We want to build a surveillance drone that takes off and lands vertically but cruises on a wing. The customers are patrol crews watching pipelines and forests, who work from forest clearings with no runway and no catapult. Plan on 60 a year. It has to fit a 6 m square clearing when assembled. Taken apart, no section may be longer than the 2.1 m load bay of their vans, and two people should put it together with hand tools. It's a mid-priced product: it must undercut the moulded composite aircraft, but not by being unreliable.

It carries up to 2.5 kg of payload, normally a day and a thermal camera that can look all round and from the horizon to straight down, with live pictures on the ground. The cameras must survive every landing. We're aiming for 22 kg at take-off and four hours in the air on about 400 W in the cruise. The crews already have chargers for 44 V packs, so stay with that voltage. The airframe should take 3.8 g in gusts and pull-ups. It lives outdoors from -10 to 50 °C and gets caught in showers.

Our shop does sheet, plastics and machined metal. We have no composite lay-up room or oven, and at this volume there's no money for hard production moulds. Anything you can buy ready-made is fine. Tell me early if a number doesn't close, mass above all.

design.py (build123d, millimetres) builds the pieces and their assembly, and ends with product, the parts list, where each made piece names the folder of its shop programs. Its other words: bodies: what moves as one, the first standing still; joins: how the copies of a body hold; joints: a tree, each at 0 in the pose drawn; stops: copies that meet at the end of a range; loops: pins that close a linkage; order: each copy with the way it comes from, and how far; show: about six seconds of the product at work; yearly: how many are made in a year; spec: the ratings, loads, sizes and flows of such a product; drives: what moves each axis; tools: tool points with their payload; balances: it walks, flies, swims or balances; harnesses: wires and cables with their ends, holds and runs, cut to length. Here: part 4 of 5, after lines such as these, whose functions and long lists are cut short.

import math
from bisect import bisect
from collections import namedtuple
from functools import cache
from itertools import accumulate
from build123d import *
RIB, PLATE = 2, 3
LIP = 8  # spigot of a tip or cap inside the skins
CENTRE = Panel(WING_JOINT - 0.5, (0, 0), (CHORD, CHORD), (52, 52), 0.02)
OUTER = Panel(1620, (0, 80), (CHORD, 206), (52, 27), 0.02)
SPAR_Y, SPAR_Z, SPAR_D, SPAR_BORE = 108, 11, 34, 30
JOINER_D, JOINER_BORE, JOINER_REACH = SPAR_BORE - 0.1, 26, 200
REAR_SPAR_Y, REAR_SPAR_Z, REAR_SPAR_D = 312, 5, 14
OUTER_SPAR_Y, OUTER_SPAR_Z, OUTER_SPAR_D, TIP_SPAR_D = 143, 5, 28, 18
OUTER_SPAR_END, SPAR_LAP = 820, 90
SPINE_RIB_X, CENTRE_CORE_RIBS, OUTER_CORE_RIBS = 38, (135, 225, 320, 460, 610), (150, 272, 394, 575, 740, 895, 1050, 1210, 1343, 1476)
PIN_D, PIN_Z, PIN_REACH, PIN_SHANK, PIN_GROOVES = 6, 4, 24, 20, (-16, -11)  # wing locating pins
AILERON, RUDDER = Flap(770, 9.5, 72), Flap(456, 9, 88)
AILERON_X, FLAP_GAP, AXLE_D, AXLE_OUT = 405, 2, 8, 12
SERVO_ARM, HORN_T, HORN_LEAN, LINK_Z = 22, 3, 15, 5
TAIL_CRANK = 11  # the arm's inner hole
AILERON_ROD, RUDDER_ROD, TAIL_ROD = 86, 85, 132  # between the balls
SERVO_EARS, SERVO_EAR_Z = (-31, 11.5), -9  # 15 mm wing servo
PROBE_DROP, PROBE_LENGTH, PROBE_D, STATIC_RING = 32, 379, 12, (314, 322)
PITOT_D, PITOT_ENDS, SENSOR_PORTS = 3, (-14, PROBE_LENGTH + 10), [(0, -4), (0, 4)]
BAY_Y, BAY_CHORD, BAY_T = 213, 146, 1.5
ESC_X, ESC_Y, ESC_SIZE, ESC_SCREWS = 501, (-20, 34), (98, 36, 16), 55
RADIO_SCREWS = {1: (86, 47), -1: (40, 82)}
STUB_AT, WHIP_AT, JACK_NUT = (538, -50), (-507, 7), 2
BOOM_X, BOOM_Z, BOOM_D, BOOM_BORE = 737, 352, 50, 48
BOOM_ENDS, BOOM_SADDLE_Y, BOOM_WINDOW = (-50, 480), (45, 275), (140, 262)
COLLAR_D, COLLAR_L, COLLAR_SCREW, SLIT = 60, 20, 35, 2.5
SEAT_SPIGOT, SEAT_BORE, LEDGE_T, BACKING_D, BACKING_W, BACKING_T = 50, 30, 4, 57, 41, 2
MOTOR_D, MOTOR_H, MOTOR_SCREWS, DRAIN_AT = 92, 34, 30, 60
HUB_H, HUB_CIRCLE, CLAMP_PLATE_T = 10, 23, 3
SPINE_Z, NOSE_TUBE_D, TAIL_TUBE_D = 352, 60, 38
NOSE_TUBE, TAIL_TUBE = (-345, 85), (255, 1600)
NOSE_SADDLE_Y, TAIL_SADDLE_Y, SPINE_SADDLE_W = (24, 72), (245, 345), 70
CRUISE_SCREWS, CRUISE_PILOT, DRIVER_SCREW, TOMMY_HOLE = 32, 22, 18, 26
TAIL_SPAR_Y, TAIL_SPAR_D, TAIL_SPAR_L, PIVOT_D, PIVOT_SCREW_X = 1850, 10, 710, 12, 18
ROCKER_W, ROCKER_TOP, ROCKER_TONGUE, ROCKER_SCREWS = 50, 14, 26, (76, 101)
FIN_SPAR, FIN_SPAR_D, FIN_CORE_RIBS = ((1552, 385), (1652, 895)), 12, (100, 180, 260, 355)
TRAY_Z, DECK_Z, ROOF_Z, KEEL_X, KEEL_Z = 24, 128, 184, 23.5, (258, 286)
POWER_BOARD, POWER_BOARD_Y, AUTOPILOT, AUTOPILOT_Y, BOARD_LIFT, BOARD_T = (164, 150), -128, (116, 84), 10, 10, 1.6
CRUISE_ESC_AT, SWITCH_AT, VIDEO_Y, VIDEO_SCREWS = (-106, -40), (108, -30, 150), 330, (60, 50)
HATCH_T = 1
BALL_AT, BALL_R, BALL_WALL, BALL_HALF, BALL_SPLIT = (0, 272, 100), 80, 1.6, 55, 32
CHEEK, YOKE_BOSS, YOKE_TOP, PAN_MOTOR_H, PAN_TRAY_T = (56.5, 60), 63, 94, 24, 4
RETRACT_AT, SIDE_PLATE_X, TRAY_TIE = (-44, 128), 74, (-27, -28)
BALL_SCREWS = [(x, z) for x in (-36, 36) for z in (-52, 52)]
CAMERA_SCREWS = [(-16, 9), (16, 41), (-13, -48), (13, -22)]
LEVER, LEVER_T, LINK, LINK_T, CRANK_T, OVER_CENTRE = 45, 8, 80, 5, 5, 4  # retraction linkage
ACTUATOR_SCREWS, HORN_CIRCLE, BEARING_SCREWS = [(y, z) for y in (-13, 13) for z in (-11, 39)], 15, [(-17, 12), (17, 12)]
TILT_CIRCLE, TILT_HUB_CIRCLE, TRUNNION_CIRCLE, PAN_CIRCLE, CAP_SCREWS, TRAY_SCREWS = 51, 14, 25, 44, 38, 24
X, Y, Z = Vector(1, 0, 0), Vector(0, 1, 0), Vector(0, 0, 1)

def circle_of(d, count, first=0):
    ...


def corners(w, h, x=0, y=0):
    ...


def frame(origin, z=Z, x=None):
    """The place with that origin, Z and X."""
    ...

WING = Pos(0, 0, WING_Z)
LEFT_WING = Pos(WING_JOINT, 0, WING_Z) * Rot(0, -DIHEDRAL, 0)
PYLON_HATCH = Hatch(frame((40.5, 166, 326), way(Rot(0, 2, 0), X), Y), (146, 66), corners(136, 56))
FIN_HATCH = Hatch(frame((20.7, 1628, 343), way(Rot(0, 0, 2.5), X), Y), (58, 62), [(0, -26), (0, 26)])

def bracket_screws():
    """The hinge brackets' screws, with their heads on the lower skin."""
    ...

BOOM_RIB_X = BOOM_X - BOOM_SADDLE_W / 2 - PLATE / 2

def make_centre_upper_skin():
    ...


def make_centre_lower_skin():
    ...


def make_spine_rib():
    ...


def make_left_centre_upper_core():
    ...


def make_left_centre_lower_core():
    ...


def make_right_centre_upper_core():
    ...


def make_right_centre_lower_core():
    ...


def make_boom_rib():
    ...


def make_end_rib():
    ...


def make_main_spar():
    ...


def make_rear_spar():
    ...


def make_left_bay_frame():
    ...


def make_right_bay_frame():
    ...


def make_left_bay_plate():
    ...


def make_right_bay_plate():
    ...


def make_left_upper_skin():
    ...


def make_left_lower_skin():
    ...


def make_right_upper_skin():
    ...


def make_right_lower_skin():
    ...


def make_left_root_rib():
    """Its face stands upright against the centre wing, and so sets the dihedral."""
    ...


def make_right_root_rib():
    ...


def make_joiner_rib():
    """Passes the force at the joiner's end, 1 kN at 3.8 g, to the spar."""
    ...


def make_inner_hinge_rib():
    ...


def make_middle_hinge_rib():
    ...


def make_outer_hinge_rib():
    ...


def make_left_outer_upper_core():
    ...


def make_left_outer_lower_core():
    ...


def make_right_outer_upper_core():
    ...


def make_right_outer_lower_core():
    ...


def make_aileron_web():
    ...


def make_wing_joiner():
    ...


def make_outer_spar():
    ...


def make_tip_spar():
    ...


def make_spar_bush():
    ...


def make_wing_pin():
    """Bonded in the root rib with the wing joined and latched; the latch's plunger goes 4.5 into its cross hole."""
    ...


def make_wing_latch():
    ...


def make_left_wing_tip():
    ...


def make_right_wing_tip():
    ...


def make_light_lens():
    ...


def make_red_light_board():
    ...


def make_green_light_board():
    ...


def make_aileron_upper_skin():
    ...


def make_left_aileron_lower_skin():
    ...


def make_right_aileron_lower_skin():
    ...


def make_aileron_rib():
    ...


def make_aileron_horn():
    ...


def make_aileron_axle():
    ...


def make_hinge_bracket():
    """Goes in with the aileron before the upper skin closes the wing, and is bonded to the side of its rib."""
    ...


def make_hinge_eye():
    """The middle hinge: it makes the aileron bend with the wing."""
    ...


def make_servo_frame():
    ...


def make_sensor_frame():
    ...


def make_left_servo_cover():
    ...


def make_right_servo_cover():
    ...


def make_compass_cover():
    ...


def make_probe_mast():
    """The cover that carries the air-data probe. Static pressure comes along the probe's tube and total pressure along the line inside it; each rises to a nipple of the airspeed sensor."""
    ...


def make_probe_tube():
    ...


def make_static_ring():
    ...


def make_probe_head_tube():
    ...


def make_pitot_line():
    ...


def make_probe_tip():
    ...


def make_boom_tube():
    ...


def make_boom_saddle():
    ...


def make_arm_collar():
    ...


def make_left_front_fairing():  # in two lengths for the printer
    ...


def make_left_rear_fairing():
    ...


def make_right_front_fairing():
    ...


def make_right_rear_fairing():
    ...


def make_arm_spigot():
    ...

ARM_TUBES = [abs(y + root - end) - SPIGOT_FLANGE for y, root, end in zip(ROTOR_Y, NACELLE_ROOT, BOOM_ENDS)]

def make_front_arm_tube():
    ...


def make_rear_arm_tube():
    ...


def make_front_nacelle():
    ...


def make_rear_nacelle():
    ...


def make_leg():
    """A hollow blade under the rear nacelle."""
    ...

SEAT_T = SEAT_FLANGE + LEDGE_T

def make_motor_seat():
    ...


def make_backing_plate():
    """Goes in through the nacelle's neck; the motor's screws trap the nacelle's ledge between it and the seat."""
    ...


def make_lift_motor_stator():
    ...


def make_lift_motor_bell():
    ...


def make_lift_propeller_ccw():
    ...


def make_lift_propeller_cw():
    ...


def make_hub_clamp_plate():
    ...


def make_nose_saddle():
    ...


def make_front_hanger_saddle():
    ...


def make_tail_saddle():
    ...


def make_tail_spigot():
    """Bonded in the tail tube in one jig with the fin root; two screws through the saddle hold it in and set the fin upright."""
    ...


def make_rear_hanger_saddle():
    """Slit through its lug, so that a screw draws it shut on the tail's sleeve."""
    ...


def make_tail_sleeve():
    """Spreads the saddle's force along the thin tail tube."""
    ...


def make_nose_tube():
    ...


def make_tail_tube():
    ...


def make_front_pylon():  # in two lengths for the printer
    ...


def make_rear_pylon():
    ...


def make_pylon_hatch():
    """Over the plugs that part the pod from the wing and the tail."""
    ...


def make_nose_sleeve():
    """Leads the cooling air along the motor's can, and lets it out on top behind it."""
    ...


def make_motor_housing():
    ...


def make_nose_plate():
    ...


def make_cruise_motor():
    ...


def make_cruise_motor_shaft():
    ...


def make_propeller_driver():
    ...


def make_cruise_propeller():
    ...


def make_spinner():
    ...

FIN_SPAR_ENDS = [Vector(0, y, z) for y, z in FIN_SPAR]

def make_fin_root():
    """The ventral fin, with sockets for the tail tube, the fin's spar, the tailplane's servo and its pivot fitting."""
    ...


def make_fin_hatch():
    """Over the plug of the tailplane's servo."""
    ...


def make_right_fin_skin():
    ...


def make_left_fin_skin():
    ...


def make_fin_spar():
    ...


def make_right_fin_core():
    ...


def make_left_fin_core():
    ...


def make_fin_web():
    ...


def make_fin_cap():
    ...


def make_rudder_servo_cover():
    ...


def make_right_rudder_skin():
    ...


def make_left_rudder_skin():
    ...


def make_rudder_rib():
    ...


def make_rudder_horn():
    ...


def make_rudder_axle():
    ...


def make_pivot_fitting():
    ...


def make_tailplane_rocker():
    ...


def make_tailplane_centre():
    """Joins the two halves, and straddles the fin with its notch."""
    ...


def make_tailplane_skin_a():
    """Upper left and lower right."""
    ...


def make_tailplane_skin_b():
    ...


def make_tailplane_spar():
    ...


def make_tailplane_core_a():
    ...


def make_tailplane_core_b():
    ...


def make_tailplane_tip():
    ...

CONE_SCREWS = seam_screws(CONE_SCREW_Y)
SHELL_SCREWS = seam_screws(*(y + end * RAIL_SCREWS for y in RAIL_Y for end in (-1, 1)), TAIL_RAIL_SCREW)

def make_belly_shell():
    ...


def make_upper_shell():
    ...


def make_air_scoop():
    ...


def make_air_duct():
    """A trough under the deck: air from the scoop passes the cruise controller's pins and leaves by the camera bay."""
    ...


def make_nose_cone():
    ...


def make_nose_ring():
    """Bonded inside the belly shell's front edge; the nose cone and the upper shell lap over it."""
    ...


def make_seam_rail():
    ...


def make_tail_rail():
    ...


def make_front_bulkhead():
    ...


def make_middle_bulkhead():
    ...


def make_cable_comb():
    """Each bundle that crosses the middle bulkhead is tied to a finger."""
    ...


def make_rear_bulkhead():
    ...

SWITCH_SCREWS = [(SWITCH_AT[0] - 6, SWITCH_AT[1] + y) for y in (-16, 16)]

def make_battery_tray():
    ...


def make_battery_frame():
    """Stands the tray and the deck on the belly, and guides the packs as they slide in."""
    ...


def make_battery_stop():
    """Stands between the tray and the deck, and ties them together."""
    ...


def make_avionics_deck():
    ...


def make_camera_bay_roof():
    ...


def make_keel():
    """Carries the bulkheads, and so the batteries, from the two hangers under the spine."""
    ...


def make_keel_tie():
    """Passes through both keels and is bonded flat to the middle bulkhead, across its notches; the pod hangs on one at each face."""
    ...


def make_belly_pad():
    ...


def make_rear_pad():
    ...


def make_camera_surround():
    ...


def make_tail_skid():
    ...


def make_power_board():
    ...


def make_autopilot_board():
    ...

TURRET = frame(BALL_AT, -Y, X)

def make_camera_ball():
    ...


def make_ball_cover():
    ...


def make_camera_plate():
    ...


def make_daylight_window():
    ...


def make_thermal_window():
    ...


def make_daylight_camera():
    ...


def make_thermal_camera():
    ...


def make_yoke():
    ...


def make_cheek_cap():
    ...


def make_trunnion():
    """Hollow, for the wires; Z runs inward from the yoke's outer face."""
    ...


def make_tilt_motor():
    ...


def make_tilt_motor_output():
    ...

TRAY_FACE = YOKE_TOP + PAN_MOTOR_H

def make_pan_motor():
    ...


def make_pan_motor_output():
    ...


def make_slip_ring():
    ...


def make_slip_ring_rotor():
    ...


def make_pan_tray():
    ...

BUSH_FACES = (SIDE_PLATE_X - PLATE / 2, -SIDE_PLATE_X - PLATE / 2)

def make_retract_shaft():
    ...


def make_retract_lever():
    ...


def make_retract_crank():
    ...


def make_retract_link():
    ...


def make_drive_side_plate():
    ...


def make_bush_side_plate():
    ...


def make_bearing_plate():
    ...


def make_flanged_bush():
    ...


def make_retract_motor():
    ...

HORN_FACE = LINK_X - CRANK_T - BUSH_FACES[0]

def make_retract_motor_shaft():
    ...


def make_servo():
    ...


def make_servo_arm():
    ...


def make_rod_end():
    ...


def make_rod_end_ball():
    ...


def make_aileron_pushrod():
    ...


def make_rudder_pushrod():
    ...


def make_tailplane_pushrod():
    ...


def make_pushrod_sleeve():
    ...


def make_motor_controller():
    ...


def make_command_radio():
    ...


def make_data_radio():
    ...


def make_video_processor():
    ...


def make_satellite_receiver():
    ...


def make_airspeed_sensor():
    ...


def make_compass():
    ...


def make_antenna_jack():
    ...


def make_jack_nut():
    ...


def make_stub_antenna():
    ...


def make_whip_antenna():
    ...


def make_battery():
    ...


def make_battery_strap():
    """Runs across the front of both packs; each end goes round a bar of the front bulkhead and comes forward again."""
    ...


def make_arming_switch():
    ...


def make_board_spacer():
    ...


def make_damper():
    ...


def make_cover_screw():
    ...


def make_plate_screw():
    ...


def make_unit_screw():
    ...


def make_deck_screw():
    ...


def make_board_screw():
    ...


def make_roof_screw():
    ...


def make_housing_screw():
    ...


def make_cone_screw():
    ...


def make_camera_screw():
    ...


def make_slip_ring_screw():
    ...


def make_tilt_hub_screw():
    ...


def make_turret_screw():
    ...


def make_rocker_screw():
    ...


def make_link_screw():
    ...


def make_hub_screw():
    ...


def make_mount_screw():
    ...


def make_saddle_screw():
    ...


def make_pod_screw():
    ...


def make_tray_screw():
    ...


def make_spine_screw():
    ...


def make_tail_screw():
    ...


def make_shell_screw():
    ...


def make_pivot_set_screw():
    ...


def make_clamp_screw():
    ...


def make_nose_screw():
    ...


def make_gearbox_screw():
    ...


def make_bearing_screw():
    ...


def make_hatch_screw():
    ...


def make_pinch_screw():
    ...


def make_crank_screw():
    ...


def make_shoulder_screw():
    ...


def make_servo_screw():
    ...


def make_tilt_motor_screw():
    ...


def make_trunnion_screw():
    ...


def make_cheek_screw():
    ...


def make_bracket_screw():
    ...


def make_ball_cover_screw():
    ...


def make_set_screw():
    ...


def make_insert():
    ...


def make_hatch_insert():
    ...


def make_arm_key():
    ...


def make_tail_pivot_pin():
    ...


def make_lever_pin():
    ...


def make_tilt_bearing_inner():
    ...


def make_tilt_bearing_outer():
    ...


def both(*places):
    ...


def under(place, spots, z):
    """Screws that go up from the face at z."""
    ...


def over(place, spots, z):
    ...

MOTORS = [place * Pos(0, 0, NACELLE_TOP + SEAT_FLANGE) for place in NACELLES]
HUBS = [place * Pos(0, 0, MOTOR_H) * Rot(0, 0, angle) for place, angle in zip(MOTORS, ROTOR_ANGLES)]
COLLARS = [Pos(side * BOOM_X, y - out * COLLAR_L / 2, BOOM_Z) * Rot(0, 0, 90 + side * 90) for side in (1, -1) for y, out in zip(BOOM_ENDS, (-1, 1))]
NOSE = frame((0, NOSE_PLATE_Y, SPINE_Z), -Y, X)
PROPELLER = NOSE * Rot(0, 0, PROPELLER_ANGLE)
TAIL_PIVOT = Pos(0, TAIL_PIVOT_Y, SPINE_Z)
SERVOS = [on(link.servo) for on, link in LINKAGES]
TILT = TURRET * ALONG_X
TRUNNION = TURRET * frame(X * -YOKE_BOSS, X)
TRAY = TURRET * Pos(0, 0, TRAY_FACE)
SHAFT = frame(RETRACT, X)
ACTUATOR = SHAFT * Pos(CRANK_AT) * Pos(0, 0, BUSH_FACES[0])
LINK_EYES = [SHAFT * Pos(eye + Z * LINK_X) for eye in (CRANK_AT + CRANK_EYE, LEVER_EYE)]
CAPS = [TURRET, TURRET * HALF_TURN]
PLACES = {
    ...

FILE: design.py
    "Hub screw": [screw_place for place in HUBS for screw_place in over(place, circle_of(HUB_CIRCLE, 4, 45), HUB_H + CLAMP_PLATE_T)],
    "Mount screw": [screw_place for place in MOTORS for screw_place in under(place, corners(MOTOR_SCREWS, MOTOR_SCREWS), -SEAT_T - BACKING_T)],
    "Spine screw": both(*(WING * frame((SPINE_RIB_X + PLATE, y, PIN_Z), X) for y in NOSE_SADDLE_Y + TAIL_SADDLE_Y)),
    "Saddle screw": both(*(WING * frame((BOOM_RIB_X - PLATE / 2, y, PIN_Z), -X) for y in BOOM_SADDLE_Y)),
    "Clamp screw": [place * Pos(COLLAR_SCREW, 0, 8) for place in COLLARS],
    "Nose screw": over(NOSE, circle_of(CRUISE_SCREWS, 4, 45), 0),
    "Tray screw": under(TRAY, [(x, RETRACT_AT[0]) for x in (-TRAY_SCREWS, TRAY_SCREWS)], 0),
    "Gearbox screw": over(ACTUATOR, ACTUATOR_SCREWS, PLATE),
    "Crank screw": over(ACTUATOR, circle_of(HORN_CIRCLE, 4, 45), HORN_FACE + CRANK_T),
    "Shoulder screw": LINK_EYES,
    "Bearing screw": over(SHAFT, BEARING_SCREWS, BUSH_FACES[1] + PLATE),
    "Hatch screw": [place for hatch in (PYLON_HATCH, FIN_HATCH) for place in over(hatch.place, hatch.screws, HATCH_T)],
    "Hatch insert": [place for hatch in (PYLON_HATCH, FIN_HATCH) for place in over(hatch.place, hatch.screws, 0)],
    "Servo screw": [screw_place for place in SERVOS for screw_place in over(place, [(0, y) for y in SERVO_EARS], SERVO_EAR_Z + 2)],
    "Tilt motor screw": over(TILT, circle_of(TILT_CIRCLE, 4, 45), 53),
    "Trunnion screw": under(TRUNNION, circle_of(TRUNNION_CIRCLE, 3, 30), -3),
    "Cheek screw": [place * frame((YOKE_BOSS + 3, y, 0), X) for place in CAPS for y in (-CAP_SCREWS, CAP_SCREWS)],
    "Bracket screw": both(*(LEFT_WING * place for place in bracket_screws())),
    "Ball cover screw": [TURRET * frame((x, BALL_SPLIT + 4.5, z), Y) for x, z in BALL_SCREWS],
    "Set screw": [PROPELLER * frame((9.2, 0, DRIVER_SCREW), X)],
    "Insert": [place * Pos(0, 0, -1.5) for place in CONE_SCREWS + SHELL_SCREWS] + under(TAIL_PIVOT, [(0, ROCKER_SCREWS[1])], ROCKER_TOP),
}


if __name__ == "__main__":
    main_spar = make_main_spar()
    rear_spar = make_rear_spar()
    centre_upper_skin = make_centre_upper_skin()
    centre_lower_skin = make_centre_lower_skin()
    spine_rib = make_spine_rib()
    left_centre_upper_core = make_left_centre_upper_core()
    left_centre_lower_core = make_left_centre_lower_core()
    right_centre_upper_core = make_right_centre_upper_core()
    right_centre_lower_core = make_right_centre_lower_core()
    boom_rib = make_boom_rib()
    end_rib = make_end_rib()
    left_bay_frame = make_left_bay_frame()
    right_bay_frame = make_right_bay_frame()
    left_bay_plate = make_left_bay_plate()
    right_bay_plate = make_right_bay_plate()
    motor_controller = make_motor_controller()
    command_radio = make_command_radio()
    data_radio = make_data_radio()
    antenna_jack = make_antenna_jack()
    jack_nut = make_jack_nut()
    stub_antenna = make_stub_antenna()
    whip_antenna = make_whip_antenna()
    satellite_receiver = make_satellite_receiver()
    wing_latch = make_wing_latch()
    left_upper_skin = make_left_upper_skin()
    left_lower_skin = make_left_lower_skin()
    right_upper_skin = make_right_upper_skin()
    right_lower_skin = make_right_lower_skin()
    left_root_rib = make_left_root_rib()
    right_root_rib = make_right_root_rib()
    left_outer_upper_core = make_left_outer_upper_core()
    left_outer_lower_core = make_left_outer_lower_core()
    right_outer_upper_core = make_right_outer_upper_core()
    right_outer_lower_core = make_right_outer_lower_core()
    joiner_rib = make_joiner_rib()
    inner_hinge_rib = make_inner_hinge_rib()
    middle_hinge_rib = make_middle_hinge_rib()
    outer_hinge_rib = make_outer_hinge_rib()
    hinge_eye = make_hinge_eye()
    aileron_web = make_aileron_web()
    wing_joiner = make_wing_joiner()
    outer_spar = make_outer_spar()
    tip_spar = make_tip_spar()
    spar_bush = make_spar_bush()
    wing_pin = make_wing_pin()
    left_wing_tip = make_left_wing_tip()
    right_wing_tip = make_right_wing_tip()
    light_lens = make_light_lens()
    red_light_board = make_red_light_board()
    green_light_board = make_green_light_board()
    aileron_upper_skin = make_aileron_upper_skin()
    left_aileron_lower_skin = make_left_aileron_lower_skin()
    right_aileron_lower_skin = make_right_aileron_lower_skin()
    aileron_rib = make_aileron_rib()
    aileron_horn = make_aileron_horn()
    aileron_axle = make_aileron_axle()
    hinge_bracket = make_hinge_bracket()
    servo_frame = make_servo_frame()
    sensor_frame = make_sensor_frame()
    left_servo_cover = make_left_servo_cover()
    right_servo_cover = make_right_servo_cover()
    rudder_servo_cover = make_rudder_servo_cover()
    probe_mast = make_probe_mast()
    compass_cover = make_compass_cover()
    airspeed_sensor = make_airspeed_sensor()
    compass = make_compass()
    probe_tube = make_probe_tube()
    static_ring = make_static_ring()
    probe_head_tube = make_probe_head_tube()
    pitot_line = make_pitot_line()
    probe_tip = make_probe_tip()
    servo = make_servo()
    servo_arm = make_servo_arm()
    rod_end = make_rod_end()
    rod_end_ball = make_rod_end_ball()
    aileron_pushrod = make_aileron_pushrod()
    rudder_pushrod = make_rudder_pushrod()
    tailplane_pushrod = make_tailplane_pushrod()
    pushrod_sleeve = make_pushrod_sleeve()
    boom_tube = make_boom_tube()
    boom_saddle = make_boom_saddle()
    left_front_fairing = make_left_front_fairing()
    left_rear_fairing = make_left_rear_fairing()
    right_front_fairing = make_right_front_fairing()
    right_rear_fairing = make_right_rear_fairing()
    arm_collar = make_arm_collar()
    arm_spigot = make_arm_spigot()
    arm_key = make_arm_key()
    front_arm_tube = make_front_arm_tube()
    rear_arm_tube = make_rear_arm_tube()
    front_nacelle = make_front_nacelle()
    rear_nacelle = make_rear_nacelle()
    leg = make_leg()
    motor_seat = make_motor_seat()
    backing_plate = make_backing_plate()
    lift_motor_stator = make_lift_motor_stator()
    lift_motor_bell = make_lift_motor_bell()
    lift_propeller_cw = make_lift_propeller_cw()
    lift_propeller_ccw = make_lift_propeller_ccw()
    hub_clamp_plate = make_hub_clamp_plate()
    nose_saddle = make_nose_saddle()
    front_hanger_saddle = make_front_hanger_saddle()
    tail_saddle = make_tail_saddle()
    tail_spigot = make_tail_spigot()
    tail_screw = make_tail_screw()
    rear_hanger_saddle = make_rear_hanger_saddle()
    tail_sleeve = make_tail_sleeve()
    pinch_screw = make_pinch_screw()
    nose_tube = make_nose_tube()
    tail_tube = make_tail_tube()
    front_pylon = make_front_pylon()
    rear_pylon = make_rear_pylon()
    pylon_hatch = make_pylon_hatch()
    nose_sleeve = make_nose_sleeve()
    motor_housing = make_motor_housing()
    nose_plate = make_nose_plate()
    cruise_motor = make_cruise_motor()
    cruise_motor_shaft = make_cruise_motor_shaft()
    propeller_driver = make_propeller_driver()
    cruise_propeller = make_cruise_propeller()
    spinner = make_spinner()
    fin_root = make_fin_root()
    right_fin_skin = make_right_fin_skin()
    left_fin_skin = make_left_fin_skin()
    fin_spar = make_fin_spar()
    right_fin_core = make_right_fin_core()
    left_fin_core = make_left_fin_core()
    fin_hatch = make_fin_hatch()
    fin_web = make_fin_web()
    fin_cap = make_fin_cap()
    right_rudder_skin = make_right_rudder_skin()
    left_rudder_skin = make_left_rudder_skin()
    rudder_rib = make_rudder_rib()
    rudder_horn = make_rudder_horn()
    rudder_axle = make_rudder_axle()
    pivot_fitting = make_pivot_fitting()
    pivot_set_screw = make_pivot_set_screw()
    tail_pivot_pin = make_tail_pivot_pin()
    tailplane_rocker = make_tailplane_rocker()
    tailplane_centre = make_tailplane_centre()
    tailplane_skin_a = make_tailplane_skin_a()
    tailplane_skin_b = make_tailplane_skin_b()
    tailplane_spar = make_tailplane_spar()
    tailplane_core_a = make_tailplane_core_a()
    tailplane_core_b = make_tailplane_core_b()
    tailplane_tip = make_tailplane_tip()
    belly_shell = make_belly_shell()
    upper_shell = make_upper_shell()
    air_scoop = make_air_scoop()
    air_duct = make_air_duct()
    nose_cone = make_nose_cone()
    nose_ring = make_nose_ring()
    seam_rail = make_seam_rail()
    tail_rail = make_tail_rail()
    front_bulkhead = make_front_bulkhead()
    middle_bulkhead = make_middle_bulkhead()
    cable_comb = make_cable_comb()
    rear_bulkhead = make_rear_bulkhead()
    battery_tray = make_battery_tray()
    battery_stop = make_battery_stop()
    avionics_deck = make_avionics_deck()
    camera_bay_roof = make_camera_bay_roof()
    keel = make_keel()
    keel_tie = make_keel_tie()
    pod_screw = make_pod_screw()
    belly_pad = make_belly_pad()
    rear_pad = make_rear_pad()
    camera_surround = make_camera_surround()
    tail_skid = make_tail_skid()
    battery = make_battery()
    battery_frame = make_battery_frame()
    battery_strap = make_battery_strap()
    power_board = make_power_board()
    board_spacer = make_board_spacer()
    autopilot_board = make_autopilot_board()
    damper = make_damper()
    arming_switch = make_arming_switch()
    video_processor = make_video_processor()
    drive_side_plate = make_drive_side_plate()
    bush_side_plate = make_bush_side_plate()
    bearing_plate = make_bearing_plate()
    flanged_bush = make_flanged_bush()
    retract_motor = make_retract_motor()
    retract_motor_shaft = make_retract_motor_shaft()
    retract_crank = make_retract_crank()
    retract_link = make_retract_link()
    retract_lever = make_retract_lever()
    lever_pin = make_lever_pin()
    retract_shaft = make_retract_shaft()
    pan_tray = make_pan_tray()
    pan_motor = make_pan_motor()
    pan_motor_output = make_pan_motor_output()
    slip_ring = make_slip_ring()
    slip_ring_rotor = make_slip_ring_rotor()
    yoke = make_yoke()
    cheek_cap = make_cheek_cap()
    trunnion = make_trunnion()
    tilt_bearing_inner = make_tilt_bearing_inner()
    tilt_bearing_outer = make_tilt_bearing_outer()
    tilt_motor = make_tilt_motor()
    tilt_motor_output = make_tilt_motor_output()
    camera_ball = make_camera_ball()
    ball_cover = make_ball_cover()
    camera_plate = make_camera_plate()
    daylight_camera = make_daylight_camera()
    thermal_camera = make_thermal_camera()
    daylight_window = make_daylight_window()
    thermal_window = make_thermal_window()
    plate_screw = make_plate_screw()
    unit_screw = make_unit_screw()
    cover_screw = make_cover_screw()
    deck_screw = make_deck_screw()
    board_screw = make_board_screw()
    roof_screw = make_roof_screw()
    cone_screw = make_cone_screw()
    shell_screw = make_shell_screw()
    housing_screw = make_housing_screw()
    camera_screw = make_camera_screw()
    slip_ring_screw = make_slip_ring_screw()
    tilt_hub_screw = make_tilt_hub_screw()
    turret_screw = make_turret_screw()
    rocker_screw = make_rocker_screw()
    link_screw = make_link_screw()
    hub_screw = make_hub_screw()
    mount_screw = make_mount_screw()
    spine_screw = make_spine_screw()
    saddle_screw = make_saddle_screw()
    clamp_screw = make_clamp_screw()
    nose_screw = make_nose_screw()
    tray_screw = make_tray_screw()
    gearbox_screw = make_gearbox_screw()
    crank_screw = make_crank_screw()
    shoulder_screw = make_shoulder_screw()
    bearing_screw = make_bearing_screw()
    hatch_screw = make_hatch_screw()
    hatch_insert = make_hatch_insert()
    servo_screw = make_servo_screw()
    tilt_motor_screw = make_tilt_motor_screw()
    trunnion_screw = make_trunnion_screw()
    cheek_screw = make_cheek_screw()
    bracket_screw = make_bracket_screw()
    ball_cover_screw = make_ball_cover_screw()
    set_screw = make_set_screw()
    insert = make_insert()
    assembly = Compound(children=[
        PLACES["Main spar"][0] * main_spar,  # Main spar-1
        PLACES["Rear spar"][0] * rear_spar,  # Rear spar-1
        PLACES["Centre upper skin"][0] * centre_upper_skin,  # Centre upper skin-1
        PLACES["Centre lower skin"][0] * centre_lower_skin,  # Centre lower skin-1
        *[place * spine_rib for place in PLACES["Spine rib"]],  # Spine rib
        PLACES["Left centre upper core"][0] * left_centre_upper_core,  # Left centre upper core-1
        PLACES["Left centre lower core"][0] * left_centre_lower_core,  # Left centre lower core-1
        PLACES["Right centre upper core"][0] * right_centre_upper_core,  # Right centre upper core-1
        PLACES["Right centre lower core"][0] * right_centre_lower_core,  # Right centre lower core-1
        *[place * boom_rib for place in PLACES["Boom rib"]],  # Boom rib
        *[place * end_rib for place in PLACES["End rib"]],  # End rib
        PLACES["Left bay frame"][0] * left_bay_frame,  # Left bay frame-1
        PLACES["Right bay frame"][0] * right_bay_frame,  # Right bay frame-1
        PLACES["Left bay plate"][0] * left_bay_plate,  # Left bay plate-1
        PLACES["Right bay plate"][0] * right_bay_plate,  # Right bay plate-1
        *[place * motor_controller for place in PLACES["Motor controller"]],  # Motor controller
        PLACES["Command radio"][0] * command_radio,  # Command radio-1
        PLACES["Data radio"][0] * data_radio,  # Data radio-1
        *[place * antenna_jack for place in PLACES["Antenna jack"]],  # Antenna jack
        *[place * jack_nut for place in PLACES["Jack nut"]],  # Jack nut
        *[place * stub_antenna for place in PLACES["Stub antenna"]],  # Stub antenna
        PLACES["Whip antenna"][0] * whip_antenna,  # Whip antenna-1
        PLACES["Satellite receiver"][0] * satellite_receiver,  # Satellite receiver-1
        *[place * wing_latch for place in PLACES["Wing latch"]],  # Wing latch
        PLACES["Left upper skin"][0] * left_upper_skin,  # Left upper skin-1
        PLACES["Left lower skin"][0] * left_lower_skin,  # Left lower skin-1
        PLACES["Right upper skin"][0] * right_upper_skin,  # Right upper skin-1
        PLACES["Right lower skin"][0] * right_lower_skin,  # Right lower skin-1
        PLACES["Left root rib"][0] * left_root_rib,  # Left root rib-1
        PLACES["Right root rib"][0] * right_root_rib,  # Right root rib-1
        PLACES["Left outer upper core"][0] * left_outer_upper_core,  # Left outer upper core-1
        PLACES["Left outer lower core"][0] * left_outer_lower_core,  # Left outer lower core-1
        PLACES["Right outer upper core"][0] * right_outer_upper_core,  # Right outer upper core-1
        PLACES["Right outer lower core"][0] * right_outer_lower_core,  # Right outer lower core-1
        *[place * joiner_rib for place in PLACES["Joiner rib"]],  # Joiner rib
        *[place * inner_hinge_rib for place in PLACES["Inner hinge rib"]],  # Inner hinge rib
        *[place * middle_hinge_rib for place in PLACES["Middle hinge rib"]],  # Middle hinge rib
        *[place * outer_hinge_rib for place in PLACES["Outer hinge rib"]],  # Outer hinge rib
        *[place * hinge_eye for place in PLACES["Hinge eye"]],  # Hinge eye
        *[place * aileron_web for place in PLACES["Aileron web"]],  # Aileron web
        *[place * wing_joiner for place in PLACES["Wing joiner"]],  # Wing joiner
        *[place * outer_spar for place in PLACES["Outer spar"]],  # Outer spar
        *[place * tip_spar for place in PLACES["Tip spar"]],  # Tip spar
        *[place * spar_bush for place in PLACES["Spar bush"]],  # Spar bush
        *[place * wing_pin for place in PLACES["Wing pin"]],  # Wing pin
        PLACES["Left wing tip"][0] * left_wing_tip,  # Left wing tip-1
        PLACES["Right wing tip"][0] * right_wing_tip,  # Right wing tip-1
        *[place * light_lens for place in PLACES["Light lens"]],  # Light lens
        PLACES["Red light board"][0] * red_light_board,  # Red light board-1
        PLACES["Green light board"][0] * green_light_board,  # Green light board-1
        *[place * aileron_upper_skin for place in PLACES["Aileron upper skin"]],  # Aileron upper skin
        PLACES["Left aileron lower skin"][0] * left_aileron_lower_skin,  # Left aileron lower skin-1
        PLACES["Right aileron lower skin"][0] * right_aileron_lower_skin,  # Right aileron lower skin-1
        *[place * aileron_rib for place in PLACES["Aileron rib"]],  # Aileron rib
        *[place * aileron_horn for place in PLACES["Aileron horn"]],  # Aileron horn
        *[place * aileron_axle for place in PLACES["Aileron axle"]],  # Aileron axle
        *[place * hinge_bracket for place in PLACES["Hinge bracket"]],  # Hinge bracket
        *[place * servo_frame for place in PLACES["Servo frame"]],  # Servo frame
        *[place * sensor_frame for place in PLACES["Sensor frame"]],  # Sensor frame
        PLACES["Left servo cover"][0] * left_servo_cover,  # Left servo cover-1
        PLACES["Right servo cover"][0] * right_servo_cover,  # Right servo cover-1
        PLACES["Rudder servo cover"][0] * rudder_servo_cover,  # Rudder servo cover-1
        PLACES["Probe mast"][0] * probe_mast,  # Probe mast-1
        PLACES["Compass cover"][0] * compass_cover,  # Compass cover-1
        PLACES["Airspeed sensor"][0] * airspeed_sensor,  # Airspeed sensor-1
        PLACES["Compass"][0] * compass,  # Compass-1
        PLACES["Probe tube"][0] * probe_tube,  # Probe tube-1
        PLACES["Static ring"][0] * static_ring,  # Static ring-1
        PLACES["Probe head tube"][0] * probe_head_tube,  # Probe head tube-1
        PLACES["Pitot line"][0] * pitot_line,  # Pitot line-1
        PLACES["Probe tip"][0] * probe_tip,  # Probe tip-1
        *[place * servo for place in PLACES["Servo"]],  # Servo
        *[place * servo_arm for place in PLACES["Servo arm"]],  # Servo arm
        *[place * rod_end for place in PLACES["Rod end"]],  # Rod end
        *[place * rod_end_ball for place in PLACES["Rod end ball"]],  # Rod end ball
        *[place * aileron_pushrod for place in PLACES["Aileron pushrod"]],  # Aileron pushrod
        PLACES["Rudder pushrod"][0] * rudder_pushrod,  # Rudder pushrod-1
        PLACES["Tailplane pushrod"][0] * tailplane_pushrod,  # Tailplane pushrod-1
        PLACES["Pushrod sleeve"][0] * pushrod_sleeve,  # Pushrod sleeve-1
        *[place * boom_tube for place in PLACES["Boom tube"]],  # Boom tube
        *[place * boom_saddle for place in PLACES["Boom saddle"]],  # Boom saddle
        PLACES["Left front fairing"][0] * left_front_fairing,  # Left front fairing-1
        PLACES["Left rear fairing"][0] * left_rear_fairing,  # Left rear fairing-1
        PLACES["Right front fairing"][0] * right_front_fairing,  # Right front fairing-1
        PLACES["Right rear fairing"][0] * right_rear_fairing,  # Right rear fairing-1
        *[place * arm_collar for place in PLACES["Arm collar"]],  # Arm collar
        *[place * arm_spigot for place in PLACES["Arm spigot"]],  # Arm spigot
        *[place * arm_key for place in PLACES["Arm key"]],  # Arm key
        *[place * front_arm_tube for place in PLACES["Front arm tube"]],  # Front arm tube
        *[place * rear_arm_tube for place in PLACES["Rear arm tube"]],  # Rear arm tube
        *[place * front_nacelle for place in PLACES["Front nacelle"]],  # Front nacelle
        *[place * rear_nacelle for place in PLACES["Rear nacelle"]],  # Rear nacelle
        *[place * leg for place in PLACES["Leg"]],  # Leg
        *[place * motor_seat for place in PLACES["Motor seat"]],  # Motor seat
        *[place * backing_plate for place in PLACES["Backing plate"]],  # Backing plate
        *[place * lift_motor_stator for place in PLACES["Lift motor stator"]],  # Lift motor stator
        *[place * lift_motor_bell for place in PLACES["Lift motor bell"]],  # Lift motor bell
        *[place * lift_propeller_cw for place in PLACES["Lift propeller CW"]],  # Lift propeller CW
        *[place * lift_propeller_ccw for place in PLACES["Lift propeller CCW"]],  # Lift propeller CCW
        *[place * hub_clamp_plate for place in PLACES["Hub clamp plate"]],  # Hub clamp plate
        PLACES["Nose saddle"][0] * nose_saddle,  # Nose saddle-1
        PLACES["Front hanger saddle"][0] * front_hanger_saddle,  # Front hanger saddle-1
        PLACES["Tail saddle"][0] * tail_saddle,  # Tail saddle-1
        PLACES["Tail spigot"][0] * tail_spigot,  # Tail spigot-1
        *[place * tail_screw for place in PLACES["Tail screw"]],  # Tail screw
        PLACES["Rear hanger saddle"][0] * rear_hanger_saddle,  # Rear hanger saddle-1
        PLACES["Tail sleeve"][0] * tail_sleeve,  # Tail sleeve-1
        PLACES["Pinch screw"][0] * pinch_screw,  # Pinch screw-1
        PLACES["Nose tube"][0] * nose_tube,  # Nose tube-1
        PLACES["Tail tube"][0] * tail_tube,  # Tail tube-1
        PLACES["Front pylon"][0] * front_pylon,  # Front pylon-1
        PLACES["Rear pylon"][0] * rear_pylon,  # Rear pylon-1
        PLACES["Pylon hatch"][0] * pylon_hatch,  # Pylon hatch-1
        PLACES["Nose sleeve"][0] * nose_sleeve,  # Nose sleeve-1
        PLACES["Motor housing"][0] * motor_housing,  # Motor housing-1
        PLACES["Nose plate"][0] * nose_plate,  # Nose plate-1
        PLACES["Cruise motor"][0] * cruise_motor,  # Cruise motor-1
        PLACES["Cruise motor shaft"][0] * cruise_motor_shaft,  # Cruise motor shaft-1
        PLACES["Propeller driver"][0] * propeller_driver,  # Propeller driver-1
        PLACES["Cruise propeller"][0] * cruise_propeller,  # Cruise propeller-1
        PLACES["Spinner"][0] * spinner,  # Spinner-1
        PLACES["Fin root"][0] * fin_root,  # Fin root-1
        PLACES["Right fin skin"][0] * right_fin_skin,  # Right fin skin-1
        PLACES["Left fin skin"][0] * left_fin_skin,  # Left fin skin-1
        PLACES["Fin spar"][0] * fin_spar,  # Fin spar-1
        PLACES["Right fin core"][0] * right_fin_core,  # Right fin core-1
        PLACES["Left fin core"][0] * left_fin_core,  # Left fin core-1
        PLACES["Fin hatch"][0] * fin_hatch,  # Fin hatch-1
        PLACES["Fin web"][0] * fin_web,  # Fin web-1
        PLACES["Fin cap"][0] * fin_cap,  # Fin cap-1
        PLACES["Right rudder skin"][0] * right_rudder_skin,  # Right rudder skin-1
        PLACES["Left rudder skin"][0] * left_rudder_skin,  # Left rudder skin-1
        *[place * rudder_rib for place in PLACES["Rudder rib"]],  # Rudder rib
        PLACES["Rudder horn"][0] * rudder_horn,  # Rudder horn-1
        PLACES["Rudder axle"][0] * rudder_axle,  # Rudder axle-1
        PLACES["Pivot fitting"][0] * pivot_fitting,  # Pivot fitting-1
        PLACES["Pivot set screw"][0] * pivot_set_screw,  # Pivot set screw-1
        PLACES["Tail pivot pin"][0] * tail_pivot_pin,  # Tail pivot pin-1
        PLACES["Tailplane rocker"][0] * tailplane_rocker,  # Tailplane rocker-1
        PLACES["Tailplane centre"][0] * tailplane_centre,  # Tailplane centre-1
        *[place * tailplane_skin_a for place in PLACES["Tailplane skin A"]],  # Tailplane skin A
        *[place * tailplane_skin_b for place in PLACES["Tailplane skin B"]],  # Tailplane skin B
        PLACES["Tailplane spar"][0] * tailplane_spar,  # Tailplane spar-1
        *[place * tailplane_core_a for place in PLACES["Tailplane core A"]],  # Tailplane core A
        *[place * tailplane_core_b for place in PLACES["Tailplane core B"]],  # Tailplane core B
        *[place * tailplane_tip for place in PLACES["Tailplane tip"]],  # Tailplane tip
        PLACES["Belly shell"][0] * belly_shell,  # Belly shell-1
        PLACES["Upper shell"][0] * upper_shell,  # Upper shell-1
        PLACES["Air scoop"][0] * air_scoop,  # Air scoop-1
        PLACES["Air duct"][0] * air_duct,  # Air duct-1
        PLACES["Nose cone"][0] * nose_cone,  # Nose cone-1
        PLACES["Nose ring"][0] * nose_ring,  # Nose ring-1
        *[place * seam_rail for place in PLACES["Seam rail"]],  # Seam rail
        PLACES["Tail rail"][0] * tail_rail,  # Tail rail-1
        PLACES["Front bulkhead"][0] * front_bulkhead,  # Front bulkhead-1
        PLACES["Middle bulkhead"][0] * middle_bulkhead,  # Middle bulkhead-1
        PLACES["Cable comb"][0] * cable_comb,  # Cable comb-1

        PLACES["Rear bulkhead"][0] * rear_bulkhead,  # Rear bulkhead-1
        PLACES["Battery tray"][0] * battery_tray,  # Battery tray-1
        PLACES["Battery stop"][0] * battery_stop,  # Battery stop-1
        PLACES["Avionics deck"][0] * avionics_deck,  # Avionics deck-1
        PLACES["Camera bay roof"][0] * camera_bay_roof,  # Camera bay roof-1
        *[place * keel for place in PLACES["Keel"]],  # Keel
        *[place * keel_tie for place in PLACES["Keel tie"]],  # Keel tie
        *[place * pod_screw for place in PLACES["Pod screw"]],  # Pod screw
        PLACES["Belly pad"][0] * belly_pad,  # Belly pad-1
        PLACES["Rear pad"][0] * rear_pad,  # Rear pad-1
        PLACES["Camera surround"][0] * camera_surround,  # Camera surround-1
        PLACES["Tail skid"][0] * tail_skid,  # Tail skid-1
        *[place * battery for place in PLACES["Battery"]],  # Battery
        *[place * battery_frame for place in PLACES["Battery frame"]],  # Battery frame
        PLACES["Battery strap"][0] * battery_strap,  # Battery strap-1
        PLACES["Power board"][0] * power_board,  # Power board-1
        *[place * board_spacer for place in PLACES["Board spacer"]],  # Board spacer
        PLACES["Autopilot board"][0] * autopilot_board,  # Autopilot board-1
        *[place * damper for place in PLACES["Damper"]],  # Damper
        PLACES["Arming switch"][0] * arming_switch,  # Arming switch-1
        PLACES["Video processor"][0] * video_processor,  # Video processor-1
        PLACES["Drive side plate"][0] * drive_side_plate,  # Drive side plate-1
        PLACES["Bush side plate"][0] * bush_side_plate,  # Bush side plate-1
        PLACES["Bearing plate"][0] * bearing_plate,  # Bearing plate-1
        *[place * flanged_bush for place in PLACES["Flanged bush"]],  # Flanged bush
        PLACES["Retract motor"][0] * retract_motor,  # Retract motor-1
        PLACES["Retract motor shaft"][0] * retract_motor_shaft,  # Retract motor shaft-1
        PLACES["Retract crank"][0] * retract_crank,  # Retract crank-1
        PLACES["Retract link"][0] * retract_link,  # Retract link-1
        PLACES["Retract lever"][0] * retract_lever,  # Retract lever-1
        PLACES["Lever pin"][0] * lever_pin,  # Lever pin-1
        PLACES["Retract shaft"][0] * retract_shaft,  # Retract shaft-1
        PLACES["Pan tray"][0] * pan_tray,  # Pan tray-1
        PLACES["Pan motor"][0] * pan_motor,  # Pan motor-1
        PLACES["Pan motor output"][0] * pan_motor_output,  # Pan motor output-1
        PLACES["Slip ring"][0] * slip_ring,  # Slip ring-1
        PLACES["Slip ring rotor"][0] * slip_ring_rotor,  # Slip ring rotor-1
        PLACES["Yoke"][0] * yoke,  # Yoke-1
        *[place * cheek_cap for place in PLACES["Cheek cap"]],  # Cheek cap
        PLACES["Trunnion"][0] * trunnion,  # Trunnion-1
        PLACES["Tilt bearing inner"][0] * tilt_bearing_inner,  # Tilt bearing inner-1
        PLACES["Tilt bearing outer"][0] * tilt_bearing_outer,  # Tilt bearing outer-1
        PLACES["Tilt motor"][0] * tilt_motor,  # Tilt motor-1
        PLACES["Tilt motor output"][0] * tilt_motor_output,  # Tilt motor output-1
        PLACES["Camera ball"][0] * camera_ball,  # Camera ball-1
        PLACES["Ball cover"][0] * ball_cover,  # Ball cover-1
        PLACES["Camera plate"][0] * camera_plate,  # Camera plate-1
        PLACES["Daylight camera"][0] * daylight_camera,  # Daylight camera-1
        PLACES["Thermal camera"][0] * thermal_camera,  # Thermal camera-1
        PLACES["Daylight window"][0] * daylight_window,  # Daylight window-1
        PLACES["Thermal window"][0] * thermal_window,  # Thermal window-1
        *[place * plate_screw for place in PLACES["Plate screw"]],  # Plate screw
        *[place * unit_screw for place in PLACES["Unit screw"]],  # Unit screw
        *[place * cover_screw for place in PLACES["Cover screw"]],  # Cover screw
        *[place * deck_screw for place in PLACES["Deck screw"]],  # Deck screw
        *[place * board_screw for place in PLACES["Board screw"]],  # Board screw
        *[place * roof_screw for place in PLACES["Roof screw"]],  # Roof screw
        *[place * cone_screw for place in PLACES["Cone screw"]],  # Cone screw
        *[place * shell_screw for place in PLACES["Shell screw"]],  # Shell screw
        *[place * housing_screw for place in PLACES["Housing screw"]],  # Housing screw
        *[place * camera_screw for place in PLACES["Camera screw"]],  # Camera screw
        *[place * slip_ring_screw for place in PLACES["Slip ring screw"]],  # Slip ring screw
        *[place * tilt_hub_screw for place in PLACES["Tilt hub screw"]],  # Tilt hub screw
        *[place * turret_screw for place in PLACES["Turret screw"]],  # Turret screw
        *[place * rocker_screw for place in PLACES["Rocker screw"]],  # Rocker screw
        *[place * link_screw for place in PLACES["Link screw"]],  # Link screw
        *[place * hub_screw for place in PLACES["Hub screw"]],  # Hub screw
        *[place * mount_screw for place in PLACES["Mount screw"]],  # Mount screw
        *[place * spine_screw for place in PLACES["Spine screw"]],  # Spine screw
        *[place * saddle_screw for place in PLACES["Saddle screw"]],  # Saddle screw
        *[place * clamp_screw for place in PLACES["Clamp screw"]],  # Clamp screw
        *[place * nose_screw for place in PLACES["Nose screw"]],  # Nose screw
        *[place * tray_screw for place in PLACES["Tray screw"]],  # Tray screw
        *[place * gearbox_screw for place in PLACES["Gearbox screw"]],  # Gearbox screw
        *[place * crank_screw for place in PLACES["Crank screw"]],  # Crank screw
        *[place * shoulder_screw for place in PLACES["Shoulder screw"]],  # Shoulder screw
        *[place * bearing_screw for place in PLACES["Bearing screw"]],  # Bearing screw
        *[place * hatch_screw for place in PLACES["Hatch screw"]],  # Hatch screw
        *[place * hatch_insert for place in PLACES["Hatch insert"]],  # Hatch insert
        *[place * servo_screw for place in PLACES["Servo screw"]],  # Servo screw
        *[place * tilt_motor_screw for place in PLACES["Tilt motor screw"]],  # Tilt motor screw
        *[place * trunnion_screw for place in PLACES["Trunnion screw"]],  # Trunnion screw
        *[place * cheek_screw for place in PLACES["Cheek screw"]],  # Cheek screw
        *[place * bracket_screw for place in PLACES["Bracket screw"]],  # Bracket screw
        *[place * ball_cover_screw for place in PLACES["Ball cover screw"]],  # Ball cover screw
        PLACES["Set screw"][0] * set_screw,  # Set screw-1
        *[place * insert for place in PLACES["Insert"]],  # Insert
    ])


# ---------------------------------------------------------------- the product

WHITE, BLACK, GREY = "#ecebe6 paint", "black plastic", "#b9b7b2 paint"
ANODISED = "black anodised aluminium"
SIDES = ((1, "left", 1), (2, "right", -1))  # number of the copy, name, sign of x
ROTORS = ("left front", "left rear", "right front", "right rear")
LIFT_PROPELLERS = ("Lift propeller CW-1", "Lift propeller CCW-1", "Lift propeller CCW-2", "Lift propeller CW-2")
SURFACES = ("left aileron", "right aileron", "rudder", "tailplane")
HINGE_RIBS = [f"{which} hinge rib" for which in ("Inner", "Middle", "Outer")]


def xyz(v):
    return [round(c, 4) for c in Vector(v)]


def copies(name, *numbers):
    return [f"{name}-{n}" for n in numbers or range(1, len(PLACES[name]) + 1)]


def every(*names):
    return [copy for name in names for copy in copies(name)]


def share(name, number, count):
    """The copies that belong to the number-th of several like assemblies."""
    return copies(name)[(number - 1) * count:number * count]


def made(material, finish, *names, **more):
    return {name: {"folder": name.lower().replace(" ", "_"), "material": material, "finish": finish, **more} for name in names}


def bought(what, material, finish, grams, *threads, **more):
    return {"bought": what, "material": material, "finish": finish, "grams": grams, **({"threads": [t for group in threads for t in group]} if threads else {}), **more}


def tapped(d, spots, z0, z1, male=False):
    pitch = {3: 0.5, 4: 0.7, 5: 0.8, 6: 1, 6.35: 0.706, 8: 1.25}[d]
    return [{"male": male, "d": d, "pitch": pitch, "from": xyz((x, y, z0)), "to": xyz((x, y, z1))} for x, y in spots]


def tapped_along_y(spots, y0, y1):
    return [{"male": False, "d": 3, "pitch": 0.5, "from": [x, y0, z], "to": [x, y1, z]} for x, z in spots]


def carbon(d, inside, length, finish=BLACK, fit=""):
    return bought(f"roll-wrapped carbon fibre tube {d:g} x {inside}, {length:.0f} long{fit}", "carbon fibre", finish, round(1.55e-3 * math.pi / 4 * (d * d - inside * inside) * length, 1))


def standard(what, *names):
    return {name: {"bought": what, "material": "stainless steel 304", "finish": "blackened steel"} for name in names}


def locked(what, *names):
    return standard(f"{what} with locking nylon patch", *names)


MIDDLE = [(0, 0)]
SERVO = "digital 15 mm wing servo, steel gears 250:1, magnetic encoder, sealed, 8 V, 2.4 N m at 4.2 A, 0.1 s for 60 degrees"
LIFT_MOTOR = "brushless outrunner motor 8117, 100 KV, 12S, 1.8 kW, two ball bearings"
CRUISE_MOTOR = "brushless inrunner motor 39 x 87 with finned can and planetary gearbox 6.7:1, 12S, 1.4 kW, shaft 8"
RETRACT_MOTOR = "servo actuator 58 x 34 x 44, steel gears, absolute encoder on the output, CAN, 12 V 10 rpm, 5 N m at 2 A"
PAN_MOTOR = "hollow-shaft gimbal servo motor 62 x 24 with driver and absolute encoder, CAN, 12 V, 0.3 N m"
TILT_MOTOR = "gimbal servo motor 46 x 24 with driver and absolute encoder, CAN, 12 V, 0.15 N m"
SLIP_RING = "capsule slip ring 12.5 mm, 8 x 2 A and two 75 ohm HD-SDI channels"
ROD_END = "ball link M3, bore 3"

PIECES = {
    **made("PC", WHITE, "Centre upper skin", "Centre lower skin", "Left upper skin", "Left lower skin", "Right upper skin", "Right lower skin", "Aileron upper skin", "Left aileron lower skin",
           "Right aileron lower skin", "Left fin skin", "Right fin skin", "Left rudder skin", "Right rudder skin", "Tailplane skin A", "Tailplane skin B", "Nose cone", "Pylon hatch", "Fin hatch"),
    **made("foam", "white foam", *(f"{side} {panel} {half} core" for side in ("Left", "Right") for panel in ("centre", "outer") for half in ("upper", "lower")),
           "Right fin core", "Left fin core", "Tailplane core A", "Tailplane core B"),  # rigid structural foam, not the pads' soft kind
    **made("PC", WHITE, "Belly shell", "Upper shell", inside=BLACK),
    **made("phenolic laminate", BLACK, "Spine rib", "Boom rib", "End rib", *HINGE_RIBS, "Retract link", "Front bulkhead",
           "Middle bulkhead", "Rear bulkhead", "Cable comb", "Battery tray", "Battery frame", "Battery stop", "Avionics deck", "Camera bay roof", "Keel", "Keel tie", "Drive side plate", "Bush side plate"),
    **made("phenolic laminate", WHITE, "Aileron web", "Aileron rib", "Hinge eye", "Fin web", "Rudder rib"),
    **made("PA12", WHITE, "Left root rib", "Right root rib", "Left wing tip", "Right wing tip", "Left servo cover", "Right servo cover", "Rudder servo cover", "Probe mast", "Compass cover",
           "Left front fairing", "Left rear fairing", "Right front fairing", "Right rear fairing", "Front nacelle", "Rear nacelle", "Leg", "Front pylon", "Rear pylon", "Fin root", "Fin cap",
           "Tailplane centre", "Tailplane tip", "Air scoop"),
    **made("PA12", "white plastic", "Hinge bracket", "Nose ring", "Seam rail", "Tail rail", "Air duct"),
    **made("PA12", BLACK, "Camera surround", "Tail skid"),
    **made("PA12", GREY, "Camera ball", "Ball cover", "Cheek cap"),
    **made("PA12", "dark grey paint", "Yoke"),
    **made("foam", "black foam", "Belly pad", "Rear pad"),
    **made("resin", "clear", "Light lens"),
    **made("aluminium 5052-H32", "#a3a29e paint", "Left bay plate", "Right bay plate"),
    **made("aluminium 5052-H32", ANODISED, "Tailplane rocker"),
    **made("aluminium 6061-T6", "anodised aluminium", "Left bay frame", "Right bay frame", "Servo frame", "Sensor frame", "Boom tube", "Boom saddle", "Nose saddle", "Front hanger saddle", "Tail saddle",
           "Rear hanger saddle", "Spar bush", "Arm spigot", "Tail spigot", "Motor seat", "Hub clamp plate", "Nose plate", "Propeller driver", "Spinner", "Probe tip", "Retract shaft", "Trunnion", "Camera plate",
           "Joiner rib", "Backing plate", "Tail sleeve", "Static ring"),
    **made("aluminium 6061-T6", "#17181a paint", "Motor housing", "Nose sleeve"),
    **made("aluminium 6061-T6", ANODISED, "Arm collar", "Pivot fitting", "Aileron horn", "Rudder horn", "Pan tray", "Retract lever", "Retract crank", "Bearing plate"),
    **made("stainless steel 316", "stainless steel", "Wing pin"),
    **made("FR4", "green", "Power board", "Autopilot board", "Red light board", "Green light board"),
    "Main spar": carbon(SPAR_D, SPAR_BORE, 2 * CENTRE.span, fit=", telescoping grade, bore +0.05/0"),
    "Rear spar": carbon(REAR_SPAR_D, REAR_SPAR_D - 2, 2 * CENTRE.span),
    "Wing joiner": carbon(JOINER_D, JOINER_BORE, 2 * JOINER_REACH, fit=", telescoping grade, ground outside 0/-0.05"),
    "Outer spar": carbon(OUTER_SPAR_D, OUTER_SPAR_D - 3, OUTER_SPAR_END - 2.5),
    "Tip spar": carbon(TIP_SPAR_D, TIP_SPAR_D - 2, OUTER.span - LIP - 12 - OUTER_SPAR_END + SPAR_LAP),
    "Aileron axle": carbon(AXLE_D, AXLE_D - 2, AILERON.length + 2 * AXLE_OUT),
    "Rudder axle": carbon(AXLE_D, AXLE_D - 2, RUDDER.length + 2 * AXLE_OUT),
    "Probe tube": carbon(PROBE_D, PROBE_D - 2, STATIC_RING[0]),
    "Probe head tube": carbon(PROBE_D, PROBE_D - 2, PROBE_LENGTH - STATIC_RING[1]),
    "Pitot line": carbon(PITOT_D, PITOT_D - 1, PITOT_ENDS[1] - PITOT_ENDS[0]),
    "Front arm tube": carbon(BOOM_D, BOOM_BORE, ARM_TUBES[0], WHITE),
    "Rear arm tube": carbon(BOOM_D, BOOM_BORE, ARM_TUBES[1], WHITE),
    "Nose tube": carbon(NOSE_TUBE_D, NOSE_TUBE_D - 2, NOSE_TUBE[1] - NOSE_TUBE[0]),
    "Tail tube": carbon(TAIL_TUBE_D, TAIL_TUBE_D - 2, TAIL_TUBE[1] - TAIL_TUBE[0]),
    "Fin spar": carbon(FIN_SPAR_D, FIN_SPAR_D - 2, (FIN_SPAR_ENDS[1] - FIN_SPAR_ENDS[0]).length),
    "Tailplane spar": carbon(TAIL_SPAR_D, TAIL_SPAR_D - 2, TAIL_SPAR_L),
    "Pushrod sleeve": carbon(5, 3, TAIL_ROD - 44),
    "Lift motor stator": bought(LIFT_MOTOR, "aluminium", ANODISED, 270, tapped(4, corners(MOTOR_SCREWS, MOTOR_SCREWS), 0, 7)),
    "Lift motor bell": bought(LIFT_MOTOR, "aluminium", ANODISED, 140, tapped(3, circle_of(HUB_CIRCLE, 4, 45), MOTOR_H, MOTOR_H - 6)),
    "Lift propeller CW": bought("carbon fibre propeller 30 x 10.5, clockwise", "carbon fibre", BLACK, 97),
    "Lift propeller CCW": bought("carbon fibre propeller 30 x 10.5, anticlockwise", "carbon fibre", BLACK, 97),
    "Cruise motor": bought(CRUISE_MOTOR, "aluminium", "aluminium", 575, tapped(4, circle_of(CRUISE_SCREWS, 4, 45), -7, -15)),
    "Cruise motor shaft": bought(CRUISE_MOTOR, "stainless steel", "steel", 45, tapped(8, MIDDLE, 64, 48, male=True)),
    "Cruise propeller": bought("carbon fibre propeller 25 x 16.5", "carbon fibre", BLACK, 80),
    "Motor controller": bought("brushless motor controller (ESC) 12S 60 A with heat sink", "aluminium", ANODISED, 95, tapped(3, [(-ESC_SCREWS, 0), (ESC_SCREWS, 0)], 0, 5)),
    "Servo": bought(SERVO, "aluminium", "aluminium", 40),
    "Servo arm": bought(SERVO, "aluminium", ANODISED, 3, tapped(3, [(0, SERVO_ARM), (0, TAIL_CRANK)], LINK_Z, LINK_Z - 3)),
    "Rod end": bought(ROD_END, "PA6-GF30", BLACK, 1, tapped_along_y(MIDDLE, 21, 11)),
    "Rod end ball": bought(ROD_END, "stainless steel", "steel", 1.5),
    **{f"{name} pushrod": bought(f"threaded pushrod M3 x {length - 25} locked by nylon patches", "stainless steel", "blackened steel", round(0.044 * (length - 25), 1), tapped(3, MIDDLE, 0, 25 - length, male=True))
       for name, length in (("Aileron", AILERON_ROD), ("Rudder", RUDDER_ROD), ("Tailplane", TAIL_ROD))},
    "Command radio": bought("command radio modem 900 MHz, 12 V 3 W", "aluminium", "aluminium", 70, tapped(3, corners(*RADIO_SCREWS[1]), 0, 6)),
    "Data radio": bought("2 x 2 MIMO data radio 2.4 GHz, 12 V 10 W", "aluminium", "aluminium", 110, tapped(3, corners(*RADIO_SCREWS[-1]), 0, 6)),
    "Video processor": bought("two-channel video processor with Ethernet, 12 V 6 W", "aluminium", ANODISED, 90, tapped(3, corners(*VIDEO_SCREWS), 0, 6)),
    "Satellite receiver": bought("GNSS receiver with patch antenna, CAN in and out, 5 V", "ABS", BLACK, 35),
    "Airspeed sensor": bought("differential pressure airspeed sensor, two ports, CAN with terminator, 5 V", "ABS", BLACK, 8),
    "Compass": bought("three-axis magnetometer, CAN with terminator, 5 V", "ABS", BLACK, 8),
    "Antenna jack": bought("SMA bulkhead jack", "stainless steel", "steel", 3, tapped(6.35, MIDDLE, -10, -BAY_T, male=True)),
    "Jack nut": bought("panel nut 1/4-36, 8 across flats", "stainless steel", "steel", 0.4, tapped(6.35, MIDDLE, 0, -JACK_NUT)),
    "Stub antenna": bought("stub antenna 65 mm, SMA", "ABS", BLACK, 9, tapped(6.35, MIDDLE, 0, -7)),
    "Whip antenna": bought("hinged whip antenna 200 mm, SMA", "ABS", BLACK, 24, tapped(6.35, MIDDLE, 0, -7)),
    "Wing latch": bought("miniature index plunger M6, pin 3, stroke 5, with locking nylon patch", "stainless steel", "stainless steel", 8, tapped(6, MIDDLE, -8, 0, male=True)),
    "Battery": bought("lithium-ion battery pack 12S of semi-solid pouch cells, 44 V 22 Ah, with 80 A fuse, protection board with thermistor, anti-spark socket", "PVC", "#27476e plastic", 3050),
    "Battery strap": bought("hook-and-loop battery strap 25 x 300", "fabric", "black fabric", 8),
    "Arming switch": bought("two-pole key isolator switch 60 V 2 x 100 A with a precharge position, screw terminals", "PA6-GF30", "red plastic", 140,
                            tapped(3, [(x - SWITCH_AT[0], y - SWITCH_AT[1]) for x, y in SWITCH_SCREWS], DECK_Z + RIB - SWITCH_AT[2], DECK_Z + RIB + 6 - SWITCH_AT[2])),
    "Board spacer": bought("hexagon standoff M3 x 10, tapped through", "aluminium", "aluminium", 0.6, tapped(3, MIDDLE, 0, BOARD_LIFT)),
    "Damper": bought("rubber buffer mount 8 x 10 M3, two tapped holes", "rubber", "black rubber", 1.5, tapped(3, MIDDLE, 0, BOARD_LIFT)),
    "Retract motor": bought(RETRACT_MOTOR, "aluminium", ANODISED, 150, tapped(3, ACTUATOR_SCREWS, 0, -6)),
    "Retract motor shaft": bought(RETRACT_MOTOR, "aluminium", "aluminium", 15, tapped(3, circle_of(HORN_CIRCLE, 4, 45), HORN_FACE, HORN_FACE - 7)),
    "Flanged bush": bought("flanged plain bush 12 x 14 x 6, flange 20, plastic", "PA6", "dark grey plastic", 0.6),
    "Pan motor": bought(PAN_MOTOR, "aluminium", ANODISED, 110, tapped(3, circle_of(PAN_CIRCLE, 4, 45), TRAY_FACE, TRAY_FACE - 6)),
    "Pan motor output": bought(PAN_MOTOR, "aluminium", "aluminium", 55, tapped(3, circle_of(PAN_CIRCLE, 4, 45), YOKE_TOP, YOKE_TOP + 5.9)),
    "Tilt motor": bought(TILT_MOTOR, "aluminium", ANODISED, 75),
    "Tilt motor output": bought(TILT_MOTOR, "aluminium", "aluminium", 25, tapped(3, circle_of(TILT_HUB_CIRCLE, 3, 30), CHEEK[0], CHEEK[0] - 6)),
    "Slip ring": bought(SLIP_RING, "ABS", BLACK, 8),
    "Slip ring rotor": bought(SLIP_RING, "ABS", BLACK, 2),
    "Daylight camera": bought("zoom camera block 1080p 20 x with gyro, 12 V 4 W", "aluminium", BLACK, 220, tapped_along_y(CAMERA_SCREWS[:2], BALL_SPLIT, BALL_SPLIT - 6)),
    "Thermal camera": bought("thermal camera core 640 x 512 with 35 mm lens, 12 V 2 W", "aluminium", BLACK, 150, tapped_along_y(CAMERA_SCREWS[2:], BALL_SPLIT, BALL_SPLIT - 6)),
    "Daylight window": bought("coated optical window 52 x 2", "glass", "#15171f plastic", 11),
    "Thermal window": bought("coated germanium window 44 x 2", "glass", "#a8904e plastic", 16),
    "Tilt bearing inner": {"bought": "BEARING 6802"},
    "Tilt bearing outer": {"bought": "BEARING 6802"},
    **locked("ISO7380 M3x5", "Cover screw", "Plate screw", "Slip ring screw", "Hatch screw"),
    **locked("ISO7380 M3x6", "Shell screw", "Unit screw", "Deck screw", "Board screw", "Roof screw", "Cone screw", "Housing screw", "Camera screw", "Bearing screw"),
    **locked("ISO7380 M3x8", "Tilt hub screw", "Turret screw", "Rocker screw", "Gearbox screw"),
    **locked("ISO7380 M3x10", "Link screw"),
    **locked("ISO4762 M3x18", "Hub screw"),
    **locked("ISO4762 M4x10", "Saddle screw"),
    **locked("ISO4762 M4x14", "Mount screw"),
    **locked("ISO4762 M4x35", "Pinch screw"),
    **locked("ISO4762 M4x12", "Spine screw"),
    **locked("ISO4762 M5x12", "Pod screw"),
    **locked("ISO4762 M4x16", "Clamp screw"),
